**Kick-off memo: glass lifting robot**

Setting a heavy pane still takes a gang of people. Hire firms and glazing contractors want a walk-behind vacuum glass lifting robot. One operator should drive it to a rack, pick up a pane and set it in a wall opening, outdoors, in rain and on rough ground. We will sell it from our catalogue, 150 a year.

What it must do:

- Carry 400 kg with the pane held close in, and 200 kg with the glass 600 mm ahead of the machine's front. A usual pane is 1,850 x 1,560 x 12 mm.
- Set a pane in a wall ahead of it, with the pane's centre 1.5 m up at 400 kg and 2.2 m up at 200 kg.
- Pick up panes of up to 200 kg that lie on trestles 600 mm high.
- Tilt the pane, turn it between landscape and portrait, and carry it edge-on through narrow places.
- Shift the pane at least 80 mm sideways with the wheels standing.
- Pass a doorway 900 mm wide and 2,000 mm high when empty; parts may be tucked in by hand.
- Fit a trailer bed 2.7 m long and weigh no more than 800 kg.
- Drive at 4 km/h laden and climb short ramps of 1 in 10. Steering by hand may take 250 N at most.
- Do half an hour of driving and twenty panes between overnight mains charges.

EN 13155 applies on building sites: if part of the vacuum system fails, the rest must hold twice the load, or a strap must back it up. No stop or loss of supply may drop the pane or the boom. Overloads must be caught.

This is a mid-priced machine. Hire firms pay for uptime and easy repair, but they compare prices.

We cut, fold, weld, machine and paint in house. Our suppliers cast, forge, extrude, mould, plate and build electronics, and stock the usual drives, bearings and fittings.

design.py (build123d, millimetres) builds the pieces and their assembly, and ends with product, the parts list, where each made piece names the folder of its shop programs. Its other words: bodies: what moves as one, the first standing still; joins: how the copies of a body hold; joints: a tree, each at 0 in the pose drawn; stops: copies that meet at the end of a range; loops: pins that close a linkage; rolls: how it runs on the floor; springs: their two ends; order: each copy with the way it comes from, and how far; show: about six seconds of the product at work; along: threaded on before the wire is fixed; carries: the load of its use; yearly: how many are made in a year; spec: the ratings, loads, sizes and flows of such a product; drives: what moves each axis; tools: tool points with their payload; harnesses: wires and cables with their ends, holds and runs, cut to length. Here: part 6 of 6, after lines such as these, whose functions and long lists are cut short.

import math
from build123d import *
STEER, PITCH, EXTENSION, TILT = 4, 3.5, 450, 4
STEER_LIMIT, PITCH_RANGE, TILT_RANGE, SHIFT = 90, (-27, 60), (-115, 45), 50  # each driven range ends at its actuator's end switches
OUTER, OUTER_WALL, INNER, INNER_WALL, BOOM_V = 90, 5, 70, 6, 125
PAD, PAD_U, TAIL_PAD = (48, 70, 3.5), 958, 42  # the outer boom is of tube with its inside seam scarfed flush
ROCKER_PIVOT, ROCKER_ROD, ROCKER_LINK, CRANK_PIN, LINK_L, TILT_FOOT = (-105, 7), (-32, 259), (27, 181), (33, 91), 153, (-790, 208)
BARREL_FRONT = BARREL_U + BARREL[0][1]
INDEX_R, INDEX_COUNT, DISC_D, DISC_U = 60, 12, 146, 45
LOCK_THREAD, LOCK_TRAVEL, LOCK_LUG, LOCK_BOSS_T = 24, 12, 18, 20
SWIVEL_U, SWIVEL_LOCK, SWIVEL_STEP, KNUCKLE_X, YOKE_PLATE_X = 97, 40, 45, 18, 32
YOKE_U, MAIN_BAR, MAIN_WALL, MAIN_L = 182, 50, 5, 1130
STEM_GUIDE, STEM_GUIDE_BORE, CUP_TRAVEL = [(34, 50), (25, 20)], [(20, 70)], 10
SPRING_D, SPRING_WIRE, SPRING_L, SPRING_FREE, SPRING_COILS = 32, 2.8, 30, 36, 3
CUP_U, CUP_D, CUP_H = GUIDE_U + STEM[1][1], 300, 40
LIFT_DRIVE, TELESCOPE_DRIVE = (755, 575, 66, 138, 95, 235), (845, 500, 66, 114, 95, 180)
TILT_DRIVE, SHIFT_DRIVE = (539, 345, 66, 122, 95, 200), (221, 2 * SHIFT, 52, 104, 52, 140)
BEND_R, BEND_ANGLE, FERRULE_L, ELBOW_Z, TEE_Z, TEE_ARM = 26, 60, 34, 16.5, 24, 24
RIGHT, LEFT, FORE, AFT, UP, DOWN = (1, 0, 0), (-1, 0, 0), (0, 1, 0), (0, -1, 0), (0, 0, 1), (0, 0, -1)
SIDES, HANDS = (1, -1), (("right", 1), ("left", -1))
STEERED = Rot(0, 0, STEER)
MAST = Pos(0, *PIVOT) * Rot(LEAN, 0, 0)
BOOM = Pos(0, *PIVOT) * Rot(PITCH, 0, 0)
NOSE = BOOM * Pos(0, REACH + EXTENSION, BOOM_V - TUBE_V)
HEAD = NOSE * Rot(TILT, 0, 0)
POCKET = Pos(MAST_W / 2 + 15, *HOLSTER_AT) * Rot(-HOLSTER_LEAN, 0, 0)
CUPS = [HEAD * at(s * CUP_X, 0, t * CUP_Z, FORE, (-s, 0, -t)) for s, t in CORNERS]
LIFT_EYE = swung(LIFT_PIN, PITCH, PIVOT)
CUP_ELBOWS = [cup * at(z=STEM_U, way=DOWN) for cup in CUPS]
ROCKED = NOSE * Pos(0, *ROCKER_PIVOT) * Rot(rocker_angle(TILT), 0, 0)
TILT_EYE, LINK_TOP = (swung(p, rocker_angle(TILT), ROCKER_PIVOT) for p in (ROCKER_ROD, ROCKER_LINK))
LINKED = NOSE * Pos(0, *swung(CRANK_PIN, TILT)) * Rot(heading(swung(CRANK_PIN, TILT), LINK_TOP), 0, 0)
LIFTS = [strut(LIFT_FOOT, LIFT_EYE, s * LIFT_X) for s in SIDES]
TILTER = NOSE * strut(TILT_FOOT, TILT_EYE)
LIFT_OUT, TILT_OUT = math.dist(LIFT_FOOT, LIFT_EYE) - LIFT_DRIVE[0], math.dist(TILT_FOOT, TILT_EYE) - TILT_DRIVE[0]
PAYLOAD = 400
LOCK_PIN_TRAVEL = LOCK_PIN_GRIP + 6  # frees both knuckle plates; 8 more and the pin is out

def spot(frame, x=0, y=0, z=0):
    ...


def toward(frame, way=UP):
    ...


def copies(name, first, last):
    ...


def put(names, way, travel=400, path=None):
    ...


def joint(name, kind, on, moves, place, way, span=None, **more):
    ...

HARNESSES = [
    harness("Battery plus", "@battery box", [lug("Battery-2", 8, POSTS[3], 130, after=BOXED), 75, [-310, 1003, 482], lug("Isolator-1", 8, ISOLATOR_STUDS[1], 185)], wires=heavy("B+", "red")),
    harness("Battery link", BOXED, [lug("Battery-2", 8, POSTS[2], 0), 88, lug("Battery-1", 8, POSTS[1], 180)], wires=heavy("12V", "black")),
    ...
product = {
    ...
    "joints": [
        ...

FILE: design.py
        joint("lift stroke", "slide", "lift cases", "lift rods", LIFTS[0], UP, [-LIFT_OUT, LIFT_DRIVE[1] - LIFT_OUT]),
        joint("telescope", "slide", "boom", "inner boom", BOOM * Pos(0, PAD_U, BOOM_V), FORE, [-EXTENSION, TELESCOPE_DRIVE[1] - EXTENSION]),
        # Unless the level switch shows the main bar level, the board stops the tilt at -90 degrees, where the yoke is 45 from the telescope actuator.
        joint("tilt", "hinge", "inner boom", "hub", NOSE, RIGHT, [angle - TILT for angle in TILT_RANGE]),
        joint("rocker", "hinge", "inner boom", "rocker", ROCKED, RIGHT),
        joint("links", "hinge", "rocker", "links", NOSE * Pos(0, *LINK_TOP), RIGHT),
        joint("tilt foot", "hinge", "inner boom", "tilt case", NOSE * Pos(0, *TILT_FOOT), RIGHT),
        joint("tilt stroke", "slide", "tilt case", "tilt rod", TILTER, UP, [-TILT_OUT, TILT_DRIVE[1] - TILT_OUT]),
        joint("rotation lock", "slide", "hub", "rotation lock", HEAD * Pos(0, BARREL_FRONT, -INDEX_R), AFT, [0, LOCK_TRAVEL]),
        joint("rotation", "hinge", "hub", "knuckle", HEAD, FORE, [-180, 180], after={"rotation lock": LOCK_TRAVEL}, holds_by=["Rotor plunger pin-1", "Rotor disc-1"]),
        # A pane is swivelled with the main bar upright, so that its weight does not turn the joint while the pin is out; it is carried ahead of or above the front cover.
        joint("swivel", "hinge", "knuckle", "yoke", HEAD * Pos(0, SWIVEL_U, 0), RIGHT, [-90, 90], after={"rotation lock": LOCK_TRAVEL, "rotation": 90, "swivel lock": LOCK_PIN_TRAVEL}, holds_by=["Swivel lock pin-1", "Knuckle plate-1"]),
        joint("swivel lock", "slide", "yoke", "swivel lock", HEAD * Pos(YOKE_PLATE_X, SWIVEL_U + SWIVEL_LOCK, 0), RIGHT, [0, LOCK_PIN_TRAVEL], comes_out=True),
        *[joint(f"cup {k}", "slide", "yoke", f"cup {k}", cup * Pos(0, 0, YOKE_U), DOWN, [0, CUP_TRAVEL]) for k, cup in enumerate(CUPS, 1)],
        joint("pane", "slide", "cup 1", "pane", HEAD * Pos(0, CUP_U + CUP_H, 0), FORE, [0, 2000], loose=True),
    ],
    "stops": [
        *[{"joint": "side shift", "at": s * SHIFT, "between": ["Shift actuator rod-1", "Shift actuator tube-1"]} for s in SIDES],
        *[{"joint": "steering", "at": s * STEER_LIMIT - STEER, "between": ["Stop plate-1", "Stop post-1"]} for s in SIDES],
        *[{"joint": "telescope", "at": end - EXTENSION, "between": ["Telescope actuator rod-1", "Telescope actuator tube-1"]} for end in (0, TELESCOPE_DRIVE[1])],
        *[{"joint": f"cup {k}", "at": end, "between": [f"{name}-{k}", f"Stem guide-{k}"]} for k in range(1, 5) for end, name in ((0, "Cup stem"), (CUP_TRAVEL, "Cup plate"))],
    ],
    "loops": [
        {"between": ["lift rods", "boom"], "at": [0, *LIFT_EYE], "axis": RIGHT},
        {"between": ["links", "hub"], "at": spot(LINKED), "axis": RIGHT},
        {"between": ["tilt rod", "rocker"], "at": spot(NOSE, 0, *TILT_EYE), "axis": RIGHT},
    ],
    "springs": [{"copy": f"Cup spring-{k}", "from": ["yoke", spot(cup, z=CUP_U - SPRING_L)], "to": [f"cup {k}", spot(cup, z=CUP_U)]} for k, cup in enumerate(CUPS, 1)],
    # Speeds are those under full load; the board ramps each actuator, and the first step of a pendant button creeps it at a tenth.
    "drives": [
        # Two actuators of 12 kN, of which one is named; their lever is 0.42 m with the boom level and 0.27 m at the top, and the rated load asks 9.6 kN of each at most
        {"joint": "lift", "by": ["Lift actuator tube-1", "Lift actuator rod-1"], "rated": 10000, "peak": 10000, "speed": 1.5, "brake": True},
        {"joint": "telescope", "by": ["Telescope actuator tube-1", "Telescope actuator rod-1"], "rated": 7000, "peak": 7000, "speed": 15, "brake": True},
        # 18 kN through rocker and links, whose lever is 0.155 m as drawn, 0.096 at 45 degrees, 0.089 at -90 and 0.068 at -115.
        # A rated pane that is gripped 100 off centre asks 7.9, 12.8, 13.6 and 17.1 kN there. The torque is that at -90, the speed that as drawn
        {"joint": "tilt", "by": ["Tilt actuator tube-1", "Tilt actuator rod-1"], "rated": 1600, "peak": 1600, "speed": 2.6, "brake": True},
        {"joint": "side shift", "by": ["Shift actuator tube-1", "Shift actuator rod-1"], "rated": 4000, "peak": 4000, "speed": 8, "brake": True},
        # 3.7 N m at 50 A and 2550 rpm, 8.9 N m at 120 A, through 40:1 and shared by the differential: 4.8 km/h; laden on a ramp of 1 in 10 it takes 100 A
        *[{"joint": f"front {side} wheel", "by": ["Transaxle-1", f"Half shaft-{k}"], "rated": 70, "peak": 169, "speed": 382, "brake": True} for k, (side, _) in enumerate(HANDS, 1)],
    ],
    "tools": [{"on": "Main bar-1", "at": spot(HEAD, 0, CUP_U + CUP_H), "payload_kg": PAYLOAD}],  # with the boom drawn in; the board's load chart allows 200 kg drawn out
    "carries": [{"on": copies("Cup plate", 1, 4), "newtons": 2000}],
    "rolls": {"along": FORE, "wheels": [[f"{end} {side} wheel", f"Tyre-{2 * i + k + 1}"] for i, end in enumerate(("front", "rear")) for k, (side, _) in enumerate(HANDS)]},
    "harnesses": HARNESSES,
    # Screws and plain nuts are set with medium threadlocker; port threads and the cup stems with thread sealant.
    "order": [
        put(["Floor plate-1"], UP),
        {"group": "mast", "steps": [
            put(["Mast back-1"], RIGHT), put(["Mast front-1"], toward(MAST, FORE)), put(["Mast side-1"], RIGHT), put(["Mast side-2"], LEFT), put(["Sleeve-1"], RIGHT),
        ]},
        put(["@mast"], UP),
        put(["Spine-1"], UP),
        put(["Skirt-1"], RIGHT),
        put(["Skirt-2"], LEFT),
        put([*copies("Tab", 1, 4)], UP),
        put([*copies("Deck rib", 1, 2)], UP),
        put([*copies("Bridge plate", 1, 2)], UP),
        put([*copies("Sleeve", 2, 3)], RIGHT),
        put([*copies("Sleeve", 4, 5)], LEFT),
        put(["Shift ear-1"], UP),
        put([*copies("Lug", 1, 2)], LEFT),
        put([*copies("Cross beam", 1, 3)], UP),
        put([*copies("Nut bar", 1, 3)], RIGHT),
        put([*copies("Lug", 3, 6)], UP),
        put([*copies("Leg bracket", 1, 2)], UP),
        put([*copies("Leg lock boss", 1, 2)], UP),
        put(["Deck strip-1"], UP),
        put(["Deck strip-2"], UP),
        put(["Tail beam-1"], AFT),
        put(["Head tube-1"], DOWN),
        put(["Tail eye-1"], AFT),
        put(["Stop post-1"], RIGHT),
        put([*copies("Weight bar", 1, 2)], RIGHT),
        put([*copies("Weight bar", 3, 4)], LEFT),
        put(["Holster pad-1"], RIGHT),
        put(["Holster-1"], RIGHT),
        put(["Bush 30x26-1"], RIGHT),
        put(["Bush 30x26-2"], LEFT),
        put([*copies("Bush 30x26", 3, 4)], RIGHT),
        put([*copies("Bush 30x26", 5, 6)], LEFT),
        put(["Cable clip-1"], RIGHT, 30),
        put(["Cable clip-2"], LEFT, 30),
        put([*copies("Cable clip", 3, 6)], UP, 30),
        put(["Screw M5x8-1"], RIGHT, 30),
        put(["Screw M5x8-2"], LEFT, 30),
        put([*copies("Screw M5x8", 3, 6)], UP, 30),
        put([*copies("Guide bar", 1, 2)], RIGHT, 600),
        put(["Transaxle-1", "Traction motor-1", *copies("Half shaft", 1, 2)], FORE),
        put(["Carrier plate-1"], RIGHT),
        {"group": "left carrier plate", "steps": [
            put(["Carrier plate-2"], RIGHT), put([*copies("Lug", 7, 8)], RIGHT),
        ]},
        put(["@left carrier plate"], LEFT),
        put([*copies("Bolt M10x25", 1, 4)], RIGHT),
        put([*copies("Bolt M10x25", 5, 8)], LEFT),
        put([*copies("End washer", 1, 2)], RIGHT),
        put([*copies("End washer", 3, 4)], LEFT),
        put([*copies("Bolt M10x20", 1, 2)], RIGHT),
        put([*copies("Bolt M10x20", 3, 4)], LEFT),
        put(["Shift actuator motor-1", "Shift actuator tube-1", "Shift actuator wiper-1", "Shift actuator rod-1"], FORE),
        put(["Pin 16x50-1"], UP),
        put(["Lock nut M12-1"], DOWN, path=[[0, 0, -20], [0, 50, 0], [0, 0, 200]]),
        put(["Pin 16x50-2"], UP),
        put(["Lock nut M12-2"], DOWN, path=[[0, 0, -20], [0, 50, 0], [0, 0, 200]]),
        {"group": "right leg", "steps": [
            put(["Leg block-1"], UP), put(["Leg tube-1"], RIGHT), put(["Leg quadrant-1"], UP), put(["Roller axle-1"], RIGHT), put(["Bush 20x21-1"], UP),
            put(["Bush 20x21-2"], DOWN), put(["Roller-1"], RIGHT), put(["Roller-2"], RIGHT), put(["Large washer-1"], RIGHT), put(["Screw M10x20-1"], RIGHT),
        ]},
        put(["@right leg"], RIGHT),
        {"group": "left leg", "steps": [
            put(["Leg block-2"], UP), put(["Leg tube-2"], LEFT), put(["Leg quadrant-2"], UP), put(["Roller axle-2"], LEFT), put(["Bush 20x21-3"], UP),
            put(["Bush 20x21-4"], DOWN), put(["Roller-3"], LEFT), put(["Roller-4"], LEFT), put(["Large washer-2"], LEFT), put(["Screw M10x20-2"], LEFT),
        ]},
        put(["@left leg"], LEFT),
        put([*copies("Pin 20x90", 1, 2)], UP),
        put([*copies("Lock nut M16", 1, 2)], DOWN),
        put(["Plunger body-1", "Plunger pin-1"], UP),
        put(["Plunger body-2", "Plunger pin-2"], UP),
        put(["Axle load cell-1"], DOWN, 150),
        put(["Taper cup-1", "Taper cone-1"], DOWN, 150),
        put(["Taper cup-2", "Taper cone-2"], UP, 150),
        put(["Steering seal-1"], DOWN),
        {"group": "spindle", "steps": [
            put(["Axle block-1"], toward(STEERED, RIGHT)), put(["Rear axle-1"], toward(STEERED, RIGHT)), put(["Spindle-1"], UP),
            put(["Spring pin-1"], toward(STEERED, AFT)), put(["Spindle collar-1"], UP),
        ]},
        put(["@spindle"], DOWN),
        put(["Steering cap-1"], UP, 150),
        put(["Tiller key-1"], toward(STEERED, RIGHT)),
        {"group": "tiller", "steps": [
            put(["Tiller block-1"], UP), put(["Tiller plate-1"], toward(STEERED, RIGHT)), put(["Tiller plate-2"], toward(STEERED, LEFT)),
            put([*copies("Tiller stay", 1, 2)], UP), put(["Stop plate-1"], DOWN),
        ]},
        put(["@tiller"], UP, path=[[0, 0, 105], [0, -400, 0]]),
        put(["Washer M20-1"], UP, 100),
        put(["Lock nut M20-1"], UP, 100),
        put(["Sensor magnet-1"], UP, 100),
        put(["Tiller head-1", "Tiller head cover-1", "Belly pad-1", "Speed switch-1", *copies("Throttle wing", 1, 2)], toward(STEERED, AFT)),
        put([*copies("Screw M8x16", 1, 2)], toward(STEERED, RIGHT)),
        put([*copies("Screw M8x16", 3, 4)], toward(STEERED, LEFT)),
        {"group": "rear right hub", "steps": [
            put(["Rear hub-1"], toward(STEERED, RIGHT)), put(["Hub bearing outer-1", "Hub bearing inner-1"], toward(STEERED, LEFT)),
            put(["Hub spacer-1"], toward(STEERED, RIGHT)), put(["Hub bearing outer-2", "Hub bearing inner-2"], toward(STEERED, RIGHT)),
        ]},
        put(["@rear right hub"], toward(STEERED, RIGHT)),
        {"group": "rear left hub", "steps": [
            put(["Rear hub-2"], toward(STEERED, LEFT)), put(["Hub bearing outer-3", "Hub bearing inner-3"], toward(STEERED, RIGHT)),
            put(["Hub spacer-2"], toward(STEERED, LEFT)), put(["Hub bearing outer-4", "Hub bearing inner-4"], toward(STEERED, LEFT)),
        ]},
        put(["@rear left hub"], toward(STEERED, LEFT)),
        put(["Washer M20-2"], toward(STEERED, RIGHT)),
        put(["Washer M20-3"], toward(STEERED, LEFT)),
        put(["Lock nut M20-2"], toward(STEERED, RIGHT)),
        put(["Lock nut M20-3"], toward(STEERED, LEFT)),
        put(["Alarm lamp-1"], toward(MAST, AFT)),
        put(["Sensor bracket-1"], RIGHT),
        put([*copies("Screw M6x12", 1, 2)], toward(MAST, AFT), 60),
        put(["Steering sensor-1"], UP, 40),
        {"group": "right reservoir", "steps": [
            put(["Reservoir-1"], UP), put(["Check valve-1"], FORE), put(["Vacuum switch-1"], RIGHT), put(["Port plug-1"], LEFT),
        ]},
        put(["@right reservoir"], UP, path=[[0, -20, 0], [0, 0, 300]]),
        {"group": "left reservoir", "steps": [
            put(["Reservoir-2"], UP), put(["Check valve-2"], FORE), put(["Vacuum switch-2"], LEFT), put(["Port plug-2"], RIGHT),
        ]},
        put(["@left reservoir"], UP, path=[[0, -20, 0], [0, 0, 300]]),
        put([*copies("Cap screw M6x12", 1, 4)], UP),
        put([*copies("Vacuum filter", 1, 2)], AFT, path=[[0, -15, 0], [0, 0, 300]]),
        put([*copies("Vacuum pump", 1, 2)], UP),
        put([*copies("Cap screw M6x12", 5, 8)], UP),
        put(["Hose grommet-1"], RIGHT, path=[[20, 0, 0], [0, 0, 100]]),
        put(["Hose grommet-2"], LEFT, path=[[-20, 0, 0], [0, 0, 100]]),
        put(["Spine grommet-1"], UP, 100),
        put([*copies("Mast union", 1, 2)], toward(MAST, AFT), 60),
        put([*copies("Hose bend", 1, 2)], toward(MAST, AFT), 30),
        put([*copies("Cable gland", 1, 2)], toward(MAST, AFT), path=[toward(MAST, (0, -12, 0)), [0, -10, 30], [200, 0, 0]]),
        put(["Overload switch-1"], UP),
        put([*copies("Bolt M8x25", 1, 2)], UP),
        put(["Lift actuator motor-1", "Lift actuator tube-1", "Lift actuator wiper-1", "Lift actuator rod-1"], toward(LIFTS[0], UP)),
        put(["Lift actuator motor-2", "Lift actuator tube-2", "Lift actuator wiper-2", "Lift actuator rod-2"], toward(LIFTS[0], UP)),
        put(["Pin 16x50-3"], RIGHT),
        put(["Pin 16x50-4"], LEFT),
        put(["Lock nut M12-3"], LEFT, 25),
        put(["Lock nut M12-4"], RIGHT, 25),
        {"group": "inner boom", "steps": [
            put(["Inner boom-1"], toward(BOOM, UP)), put([*copies("Telescope lug", 1, 2)], toward(BOOM, DOWN)), put(["Nose wall-1"], toward(BOOM, FORE)),
            put(["Nose arm-1"], RIGHT), put(["Nose arm-2"], LEFT), put(["Arm bridge-1"], toward(BOOM, AFT)), put(["Chain shelf-1"], toward(BOOM, UP)),
            put(["Nose cheek-1"], RIGHT), put(["Nose cheek-2"], LEFT), put(["Trunnion block-1"], RIGHT), put(["Trunnion block-2"], LEFT),
            put([*copies("Trunnion cap", 1, 2)], toward(BOOM, UP)), put([*copies("Cap screw M6x30", 1, 4)], toward(BOOM, UP)),
            put(["Coupling plate-1"], toward(BOOM, DOWN)), put(["Bush 20x21-5"], RIGHT), put(["Bush 20x21-6"], LEFT), put(["Pad shim-1"], toward(BOOM, UP)),
            put(["Pad shim-2"], toward(BOOM, DOWN)), put(["Pad shim-3"], RIGHT), put(["Pad shim-4"], LEFT), put(["Wear pad-1"], toward(BOOM, UP)),
            put(["Wear pad-2"], toward(BOOM, DOWN)), put(["Wear pad-3"], RIGHT), put(["Wear pad-4"], LEFT), put([*copies("Pad peg", 1, 2)], toward(BOOM, UP)),
            put([*copies("Pad peg", 3, 4)], toward(BOOM, DOWN)), put([*copies("Pad peg", 5, 6)], RIGHT), put([*copies("Pad peg", 7, 8)], LEFT),
            put(["Arm spacer-1"], toward(BOOM, UP)), put(["Bolt M10x110-1"], LEFT), put(["Lock nut M10-1"], RIGHT),
            put(["Lead clip-2"], LEFT, 20), put(["Screw M5x8-20"], LEFT, 20),
        ]},
        {"group": "boom", "steps": [
            put(["Outer boom-1"], toward(BOOM, UP)), put(["Boom cap-1"], toward(BOOM, AFT)), put([*copies("Lug", 9, 10)], toward(BOOM, DOWN)),
            put(["Lift boss-1"], RIGHT), put(["Lift boss-2"], LEFT), put(["Eye saddle-1"], toward(BOOM, UP)),
            put(["Saddle-1"], toward(BOOM, UP)), put(["Lift ear-1"], RIGHT), put(["Lift ear-2"], LEFT), put(["Boom cheek-1"], RIGHT), put(["Boom cheek-2"], LEFT),
            put(["Chain tray-1"], toward(BOOM, UP)), put(["Hose duct-1"], toward(BOOM, UP)), put(["@inner boom"], toward(BOOM, FORE), 900),
            put([*copies("Mouth shim", 1, 2)], UP, path=[toward(BOOM, (0, 200, 0)), [300, 0, 0]]), put([*copies("Mouth shim", 3, 4)], toward(BOOM, FORE), 200),
            put([*copies("Mouth pad", 1, 2)], UP, path=[toward(BOOM, (0, 200, 0)), [300, 0, 0]]), put([*copies("Mouth pad", 3, 4)], toward(BOOM, FORE), 200),
            put([*copies("Pad peg", 9, 10)], toward(BOOM, UP), 20), put([*copies("Pad peg", 11, 12)], toward(BOOM, DOWN)), put([*copies("Pad peg", 13, 14)], RIGHT),
            put([*copies("Pad peg", 15, 16)], LEFT), put([*copies("Pad cover", 1, 2)], RIGHT), put(["Mouth plate-1"], RIGHT), put(["Mouth plate-2"], LEFT),
            put([*copies("Screw M5x12", 1, 4)], toward(BOOM, UP), 40), put([*copies("Screw M5x12", 5, 8)], toward(BOOM, DOWN), 40),
            put([*copies("Screw M5x8", 7, 8)], RIGHT), put([*copies("Screw M5x8", 9, 10)], LEFT),
            put(["Telescope actuator motor-1", "Telescope actuator tube-1", "Telescope actuator wiper-1", "Telescope actuator rod-1"], toward(BOOM, DOWN)),
            put(["Washer M16-1"], RIGHT), put(["Pin 16x110-1"], RIGHT), put(["Lock nut M12-5"], LEFT, 20), put(["Pin 16x50-5"], RIGHT), put(["Lock nut M12-6"], LEFT, 20),
        ]},
        put(["@boom"], UP),
        put(["Pivot pin-1"], RIGHT),
        put(["Pivot keeper-1"], LEFT),
        put([*copies("Cap screw M8x20", 1, 2)], LEFT),
        put(["Screw M6x12-3"], LEFT),
        put(["Pin 16x45-1"], RIGHT),
        put(["Pin 16x45-2"], LEFT),
        put(["Vacuum valve-1", "Valve knob-1"], toward(BOOM, UP)),
        put([*copies("Cap screw M5x25", 1, 2)], toward(BOOM, UP)),
        put([*copies("Vacuum gauge", 1, 2)], toward(BOOM, UP)),
        put([*copies("Hose bend", 3, 4)], toward(BOOM, AFT)),
        put([*copies("Chain bracket", 1, 2)], toward(BOOM, UP)),
        put([*copies("Screw M4x8", 1, 4)], toward(BOOM, UP)),
        put(["Energy chain bend-1", "Energy chain run-1"], toward(BOOM, UP)),
        put([*copies("Hose clip", 1, 4)], LEFT),
        put([*copies("Hose clip", 5, 6)], toward(BOOM, FORE)),
        put([*copies("Hose clip", 7, 8)], toward(BOOM, UP)),
        put([*copies("Screw M5x8", 11, 14)], LEFT),
        put([*copies("Screw M5x8", 15, 16)], toward(BOOM, FORE)),
        put([*copies("Washer M5", 1, 2)], toward(BOOM, UP)),
        put([*copies("Screw M5x8", 17, 18)], toward(BOOM, UP)),
        put([*copies("Hose coupling", 1, 2)], toward(BOOM, DOWN)),
        put([*copies("Hose adaptor", 1, 2)], toward(BOOM, UP), 30),
        put(["Lead clip-1"], toward(BOOM, FORE)),
        put(["Screw M5x8-19"], toward(BOOM, FORE)),
        put(["Enclosure-1"], RIGHT),
        put([*copies("Screw M6x10", 1, 4)], toward(MAST, FORE), path=[toward(MAST, (0, 40, 0)), [200, 0, 0]]),
        put(["Enclosure grommet-1"], toward(MAST, FORE), path=[toward(MAST, (0, 40, 0)), [200, 0, 0]]),
        put([*copies("Cable gland", 3, 14)], toward(MAST, DOWN), 40),
        put([*copies("Cable gland", 15, 18)], toward(MAST, UP), 40),
        put([*copies("Gland nut", 1, 12)], toward(MAST, UP), 40),
        put([*copies("Gland nut", 13, 16)], toward(MAST, DOWN), 40),
        {"group": "panel", "steps": [
            put(["Mounting panel-1"], RIGHT), put(["Traction controller-1"], RIGHT), put(["Contactor-1"], RIGHT), put([*copies("Cap screw M4x10", 1, 4)], RIGHT),
            put([*copies("Standoff", 1, 6)], RIGHT), put(["Control board-1"], RIGHT), put([*copies("Cap screw M3x6", 1, 6)], RIGHT),
        ]},
        put(["@panel"], RIGHT),
        put([*copies("Cap screw M4x8", 1, 4)], RIGHT),
        put(["Stop button-1"], toward(MAST, UP), 40),
        put(["Stop contacts-1"], toward(MAST, DOWN), 40),
        {"group": "knuckle", "steps": [
            put(["Rotor shaft-1"], toward(HEAD, FORE)), put(["Rotor disc-1"], toward(HEAD, FORE)), put([*copies("Knuckle plate", 1, 2)], toward(HEAD, FORE)),
            put(["Bush 20x11-1"], RIGHT), put(["Bush 20x11-2"], LEFT), put([*copies("Level magnet", 1, 2)], toward(HEAD, AFT)),
        ]},
        {"group": "hub", "steps": [
            put(["Hub barrel-1"], toward(HEAD, FORE)), put(["Trunnion boss-1"], RIGHT), put(["Trunnion boss-2"], LEFT), put(["Crank-1"], toward(HEAD, UP)),
            put(["Index plate-1"], toward(HEAD, FORE)), put(["Plunger boss-1"], toward(HEAD, AFT)), put(["Bush 45x26-1"], toward(HEAD, FORE)),
            put(["Bush 45x26-2"], toward(HEAD, AFT)), put(["@knuckle"], toward(HEAD, FORE)), put(["Rotor cap-1"], toward(HEAD, AFT)),
            put([*copies("Cap screw M8x20", 3, 5)], toward(HEAD, AFT)), put(["Rotor plunger body-1", "Rotor plunger pin-1"], toward(HEAD, AFT)),
            put(["Level switch-1"], toward(HEAD, AFT)), put(["Nut M8-1"], toward(HEAD, AFT)), put(["Release bar-1"], toward(HEAD, AFT)), put(["Nut M8-2"], toward(HEAD, AFT)),
            put(["Release button-1"], toward(HEAD, FORE)), put(["Screw M6x12-4"], toward(HEAD, AFT)),
        ]},
        put(["@hub"], toward(BOOM, FORE)),
        put(["Trunnion-1"], RIGHT),
        put(["Trunnion-2"], LEFT),
        put(["Cap screw M8x60-1"], RIGHT),
        put(["Cap screw M8x60-2"], LEFT),
        {"group": "rocker", "steps": [
            put(["Rocker tube-1"], RIGHT), put(["Rocker-1"], RIGHT), put(["Rocker-2"], LEFT), put(["Bush 20x21-7"], RIGHT), put(["Bush 20x21-8"], LEFT),
        ]},
        put(["@rocker"], toward(BOOM, UP)),
        put(["Rocker pin-1"], RIGHT),
        put(["Washer M12-1"], LEFT),
        put(["Lock nut M12-7"], LEFT),
        {"group": "right link", "steps": [
            put(["Tilt link-1"], RIGHT), put([*copies("Link bush", 1, 2)], RIGHT),
        ]},
        put(["@right link"], UP),
        {"group": "left link", "steps": [
            put(["Tilt link-2"], RIGHT), put([*copies("Link bush", 3, 4)], RIGHT),
        ]},
        put(["@left link"], UP),
        put(["Link spacer-1"], UP),
        put(["Pin 16x50-6"], RIGHT),
        put(["Lock nut M12-8"], LEFT, 20),
        put(["Shim ring-1"], RIGHT),
        put(["Pin 16x35-1"], RIGHT),
        put(["Washer M12-2"], LEFT),
        put(["Lock nut M12-9"], LEFT),
        put(["Tilt actuator motor-1", "Tilt actuator tube-1", "Tilt actuator wiper-1", "Tilt actuator rod-1"], UP),
        put([*copies("Foot spacer", 1, 2)], toward(TILTER, FORE)),
        put(["Pin 16x90-1"], LEFT),
        put(["Lock nut M12-10"], RIGHT),
        put(["Pin 16x50-7"], RIGHT),
        put(["Lock nut M12-11"], LEFT, 20),
        put([*copies("Cable clip", 7, 11)], LEFT, 30),
        put([*copies("Screw M5x8", 21, 25)], LEFT, 30),
        {"group": "main bar", "steps": [
            put(["Main bar-1"], toward(HEAD, UP)), put(["Yoke plate-1"], RIGHT, 700), put(["Yoke plate-2"], LEFT, 700),
        ]},
        put(["@main bar"], toward(HEAD, FORE)),
        put(["Pin 20x80-1"], RIGHT),
        put(["Lock nut M16-3"], LEFT),
        put(["Swivel lock pin-1"], RIGHT, 150),
        put([*copies("Hose tee", 1, 2)], toward(HEAD, DOWN)),
        {"group": "right cross arm", "steps": [
            put(["Arm sleeve-1"], toward(HEAD, UP)), put(["Cross arm-1"], toward(HEAD, UP)), put(["Cross arm-2"], toward(HEAD, DOWN)),
            put(["Weld nut-1"], toward(HEAD, AFT)),
        ]},
        put(["@right cross arm"], RIGHT),
        {"group": "left cross arm", "steps": [
            put(["Arm sleeve-2"], toward(HEAD, UP)), put(["Cross arm-3"], toward(HEAD, UP)), put(["Cross arm-4"], toward(HEAD, DOWN)),
            put(["Weld nut-2"], toward(HEAD, AFT)),
        ]},
        put(["@left cross arm"], LEFT),
        put([*copies("Arm knob", 1, 2)], toward(HEAD, AFT)),
        put(["Bar plug-1"], RIGHT),
        put(["Bar plug-2"], LEFT),
        {"group": "holder 1", "steps": [
            put(["Cup holder-1"], toward(HEAD, UP)), put(["Stem guide-1"], RIGHT), put(["Weld nut-3"], LEFT),
        ]},
        put(["@holder 1"], toward(HEAD, UP)),
        {"group": "holder 2", "steps": [
            put(["Cup holder-2"], toward(HEAD, UP)), put(["Stem guide-2"], RIGHT), put(["Weld nut-4"], LEFT),
        ]},
        put(["@holder 2"], toward(HEAD, DOWN)),
        {"group": "holder 3", "steps": [
            put(["Cup holder-3"], toward(HEAD, UP)), put(["Stem guide-3"], LEFT), put(["Weld nut-5"], RIGHT),
        ]},
        put(["@holder 3"], toward(HEAD, UP)),
        {"group": "holder 4", "steps": [
            put(["Cup holder-4"], toward(HEAD, UP)), put(["Stem guide-4"], LEFT), put(["Weld nut-6"], RIGHT),
        ]},
        put(["@holder 4"], toward(HEAD, DOWN)),
        put([*copies("Holder knob", 1, 2)], LEFT, 100),
        put([*copies("Holder knob", 3, 4)], RIGHT, 100),
        put([*copies("Arm plug", 1, 2)], toward(HEAD, UP)),
        put([*copies("Arm plug", 3, 4)], toward(HEAD, DOWN)),
        put([*copies("Screw M6x10", 5, 6)], toward(HEAD, AFT)),
        put([*copies("Screw M6x10", 7, 8)], LEFT, 100),
        put([*copies("Screw M6x10", 9, 10)], RIGHT, 100),
        put([*copies("Cup stem", 1, 4)], toward(HEAD, AFT)),
        put([*copies("Cup spring", 1, 4)], toward(HEAD, FORE)),
        put(["Cup plate-1", "Cup seal-1"], toward(HEAD, FORE)),
        put(["Cup plate-2", "Cup seal-2"], toward(HEAD, FORE)),
        put(["Cup plate-3", "Cup seal-3"], toward(HEAD, FORE)),
        put(["Cup plate-4", "Cup seal-4"], toward(HEAD, FORE)),
        put([*copies("Cup elbow", 1, 4)], toward(HEAD, AFT)),
        {"group": "battery box", "steps": [
            put(["Box tub-1"], AFT), put(["Box front-1"], FORE), put(["Box back-1"], AFT), put(["Battery stop-1"], UP), put(["Tab-5"], UP), put(["Isolator-1"], AFT, 60),
            put(["Main fuse-1"], UP), put(["Charger-1"], AFT, 60), put([*copies("Screw M5x8", 26, 31)], FORE),
        ]},
        put(["@battery box"], UP, 100),
        put([*copies("Bolt M8x25", 3, 4)], UP),
        put(["Battery rod-1"], UP),
        put(["Nut M8-3"], UP),
        put([*copies("Battery", 1, 2)], UP),
        put(["Battery clamp-1"], UP),
        put(["Nut M8-4"], UP),
        put([*copies("Cable gland", 19, 21)], AFT, 40),
        put([*copies("Gland nut", 17, 19)], FORE, 40),
        {"group": "pendant", "steps": [
            put(["Pendant-1", "Pendant stop-1"], toward(POCKET, AFT)), put(["Pendant magnet-1"], toward(POCKET, FORE)),
        ]},
        put(["@pendant"], toward(POCKET, AFT), 50),
        {"group": "front cover", "steps": [
            put(["Hood-1"], RIGHT), put(["Hood cheek-1"], RIGHT), put(["Hood cheek-2"], LEFT), put(["Mudguard-1"], RIGHT), put(["Mudguard-2"], LEFT),
        ]},
        put(["@front cover"], UP, path=[[0, 0, 100], [0, 20, 35], [0, 600, 0]]),
        put([*copies("Screw M8x16", 5, 6)], RIGHT),
        put([*copies("Screw M8x16", 7, 8)], LEFT),
        put(["Front hub-1"], RIGHT),
        put(["Front hub-2"], LEFT),
        put(["End washer-5"], RIGHT),
        put(["End washer-6"], LEFT),
        put(["Bolt M10x25-9"], RIGHT),
        put(["Bolt M10x25-10"], LEFT),
        put(["Rim-1", "Tyre-1"], RIGHT),
        put(["Rim-2", "Tyre-2"], LEFT),
        put(["Rim-3", "Tyre-3"], toward(STEERED, RIGHT)),
        put(["Rim-4", "Tyre-4"], toward(STEERED, LEFT)),
        put([*copies("Bolt M12x16", 1, 4)], RIGHT),
        put([*copies("Bolt M12x16", 5, 8)], LEFT),
        put([*copies("Bolt M12x16", 9, 12)], toward(STEERED, RIGHT)),
        put([*copies("Bolt M12x16", 13, 16)], toward(STEERED, LEFT)),
        put(["Counterweight-1"], RIGHT),
        put(["Counterweight-2"], RIGHT),
        put(["Counterweight-3"], RIGHT),
        put(["Counterweight-4"], RIGHT),
        put(["Counterweight-5"], LEFT),
        put(["Counterweight-6"], LEFT),
        put(["Counterweight-7"], LEFT),
        put(["Counterweight-8"], LEFT),
        put([*copies("End washer", 7, 8)], RIGHT),
        put([*copies("End washer", 9, 10)], LEFT),
        put([*copies("Screw M10x20", 3, 4)], RIGHT),
        put([*copies("Screw M10x20", 5, 6)], LEFT),
        put(["Mast hatch-1"], toward(MAST, FORE), 40),
        put([*copies("Screw M5x8", 32, 33)], toward(MAST, FORE), 40),
        put(["Enclosure lid-1"], RIGHT),
        put([*copies("Cap screw M4x30", 1, 6)], RIGHT),
        put(["Box lid-1"], UP, 100),
        put(["Lid knob-1"], UP),
        put(["Deck lid-1"], RIGHT, path=[[0, 0, 4], [700, 0, 0]]),
        put(["Deck lid-2"], LEFT, path=[[0, 0, 4], [-700, 0, 0]]),
        put([*copies("Screw M6x10", 11, 14)], UP),
        put(["Glass pane-1"], toward(HEAD, FORE)),
    ],
    "show": [
        {"move": {"telescope": -250, "lift": -8, "tilt": 8}, "seconds": 0.9},
        {"move": {"roll": 500}, "seconds": 1},
        {"move": {"lift": 32, "tilt": -32 - PITCH - TILT, "rotation lock": LOCK_TRAVEL}, "seconds": 1.4},
        {"move": {"telescope": 0, "side shift": 50, "rotation": 90}, "seconds": 1.4},
        {"move": {"lift": 0, "tilt": 0, "side shift": 0, "rotation": 0}, "seconds": 1.4},
        {"move": {"rotation lock": 0, "steering": 30}, "seconds": 0.6},
    ],
    "spec": {
        "grams": 700000, "volts": 24,
        "flows": [{"of": "air", "bar": 0.8, "in": spot(cup, z=CUP_U + 18), "out": spot(elbow, 25, 0, ELBOW_Z), "bore": 5} for cup, elbow in zip(CUPS, CUP_ELBOWS)],
    },
}
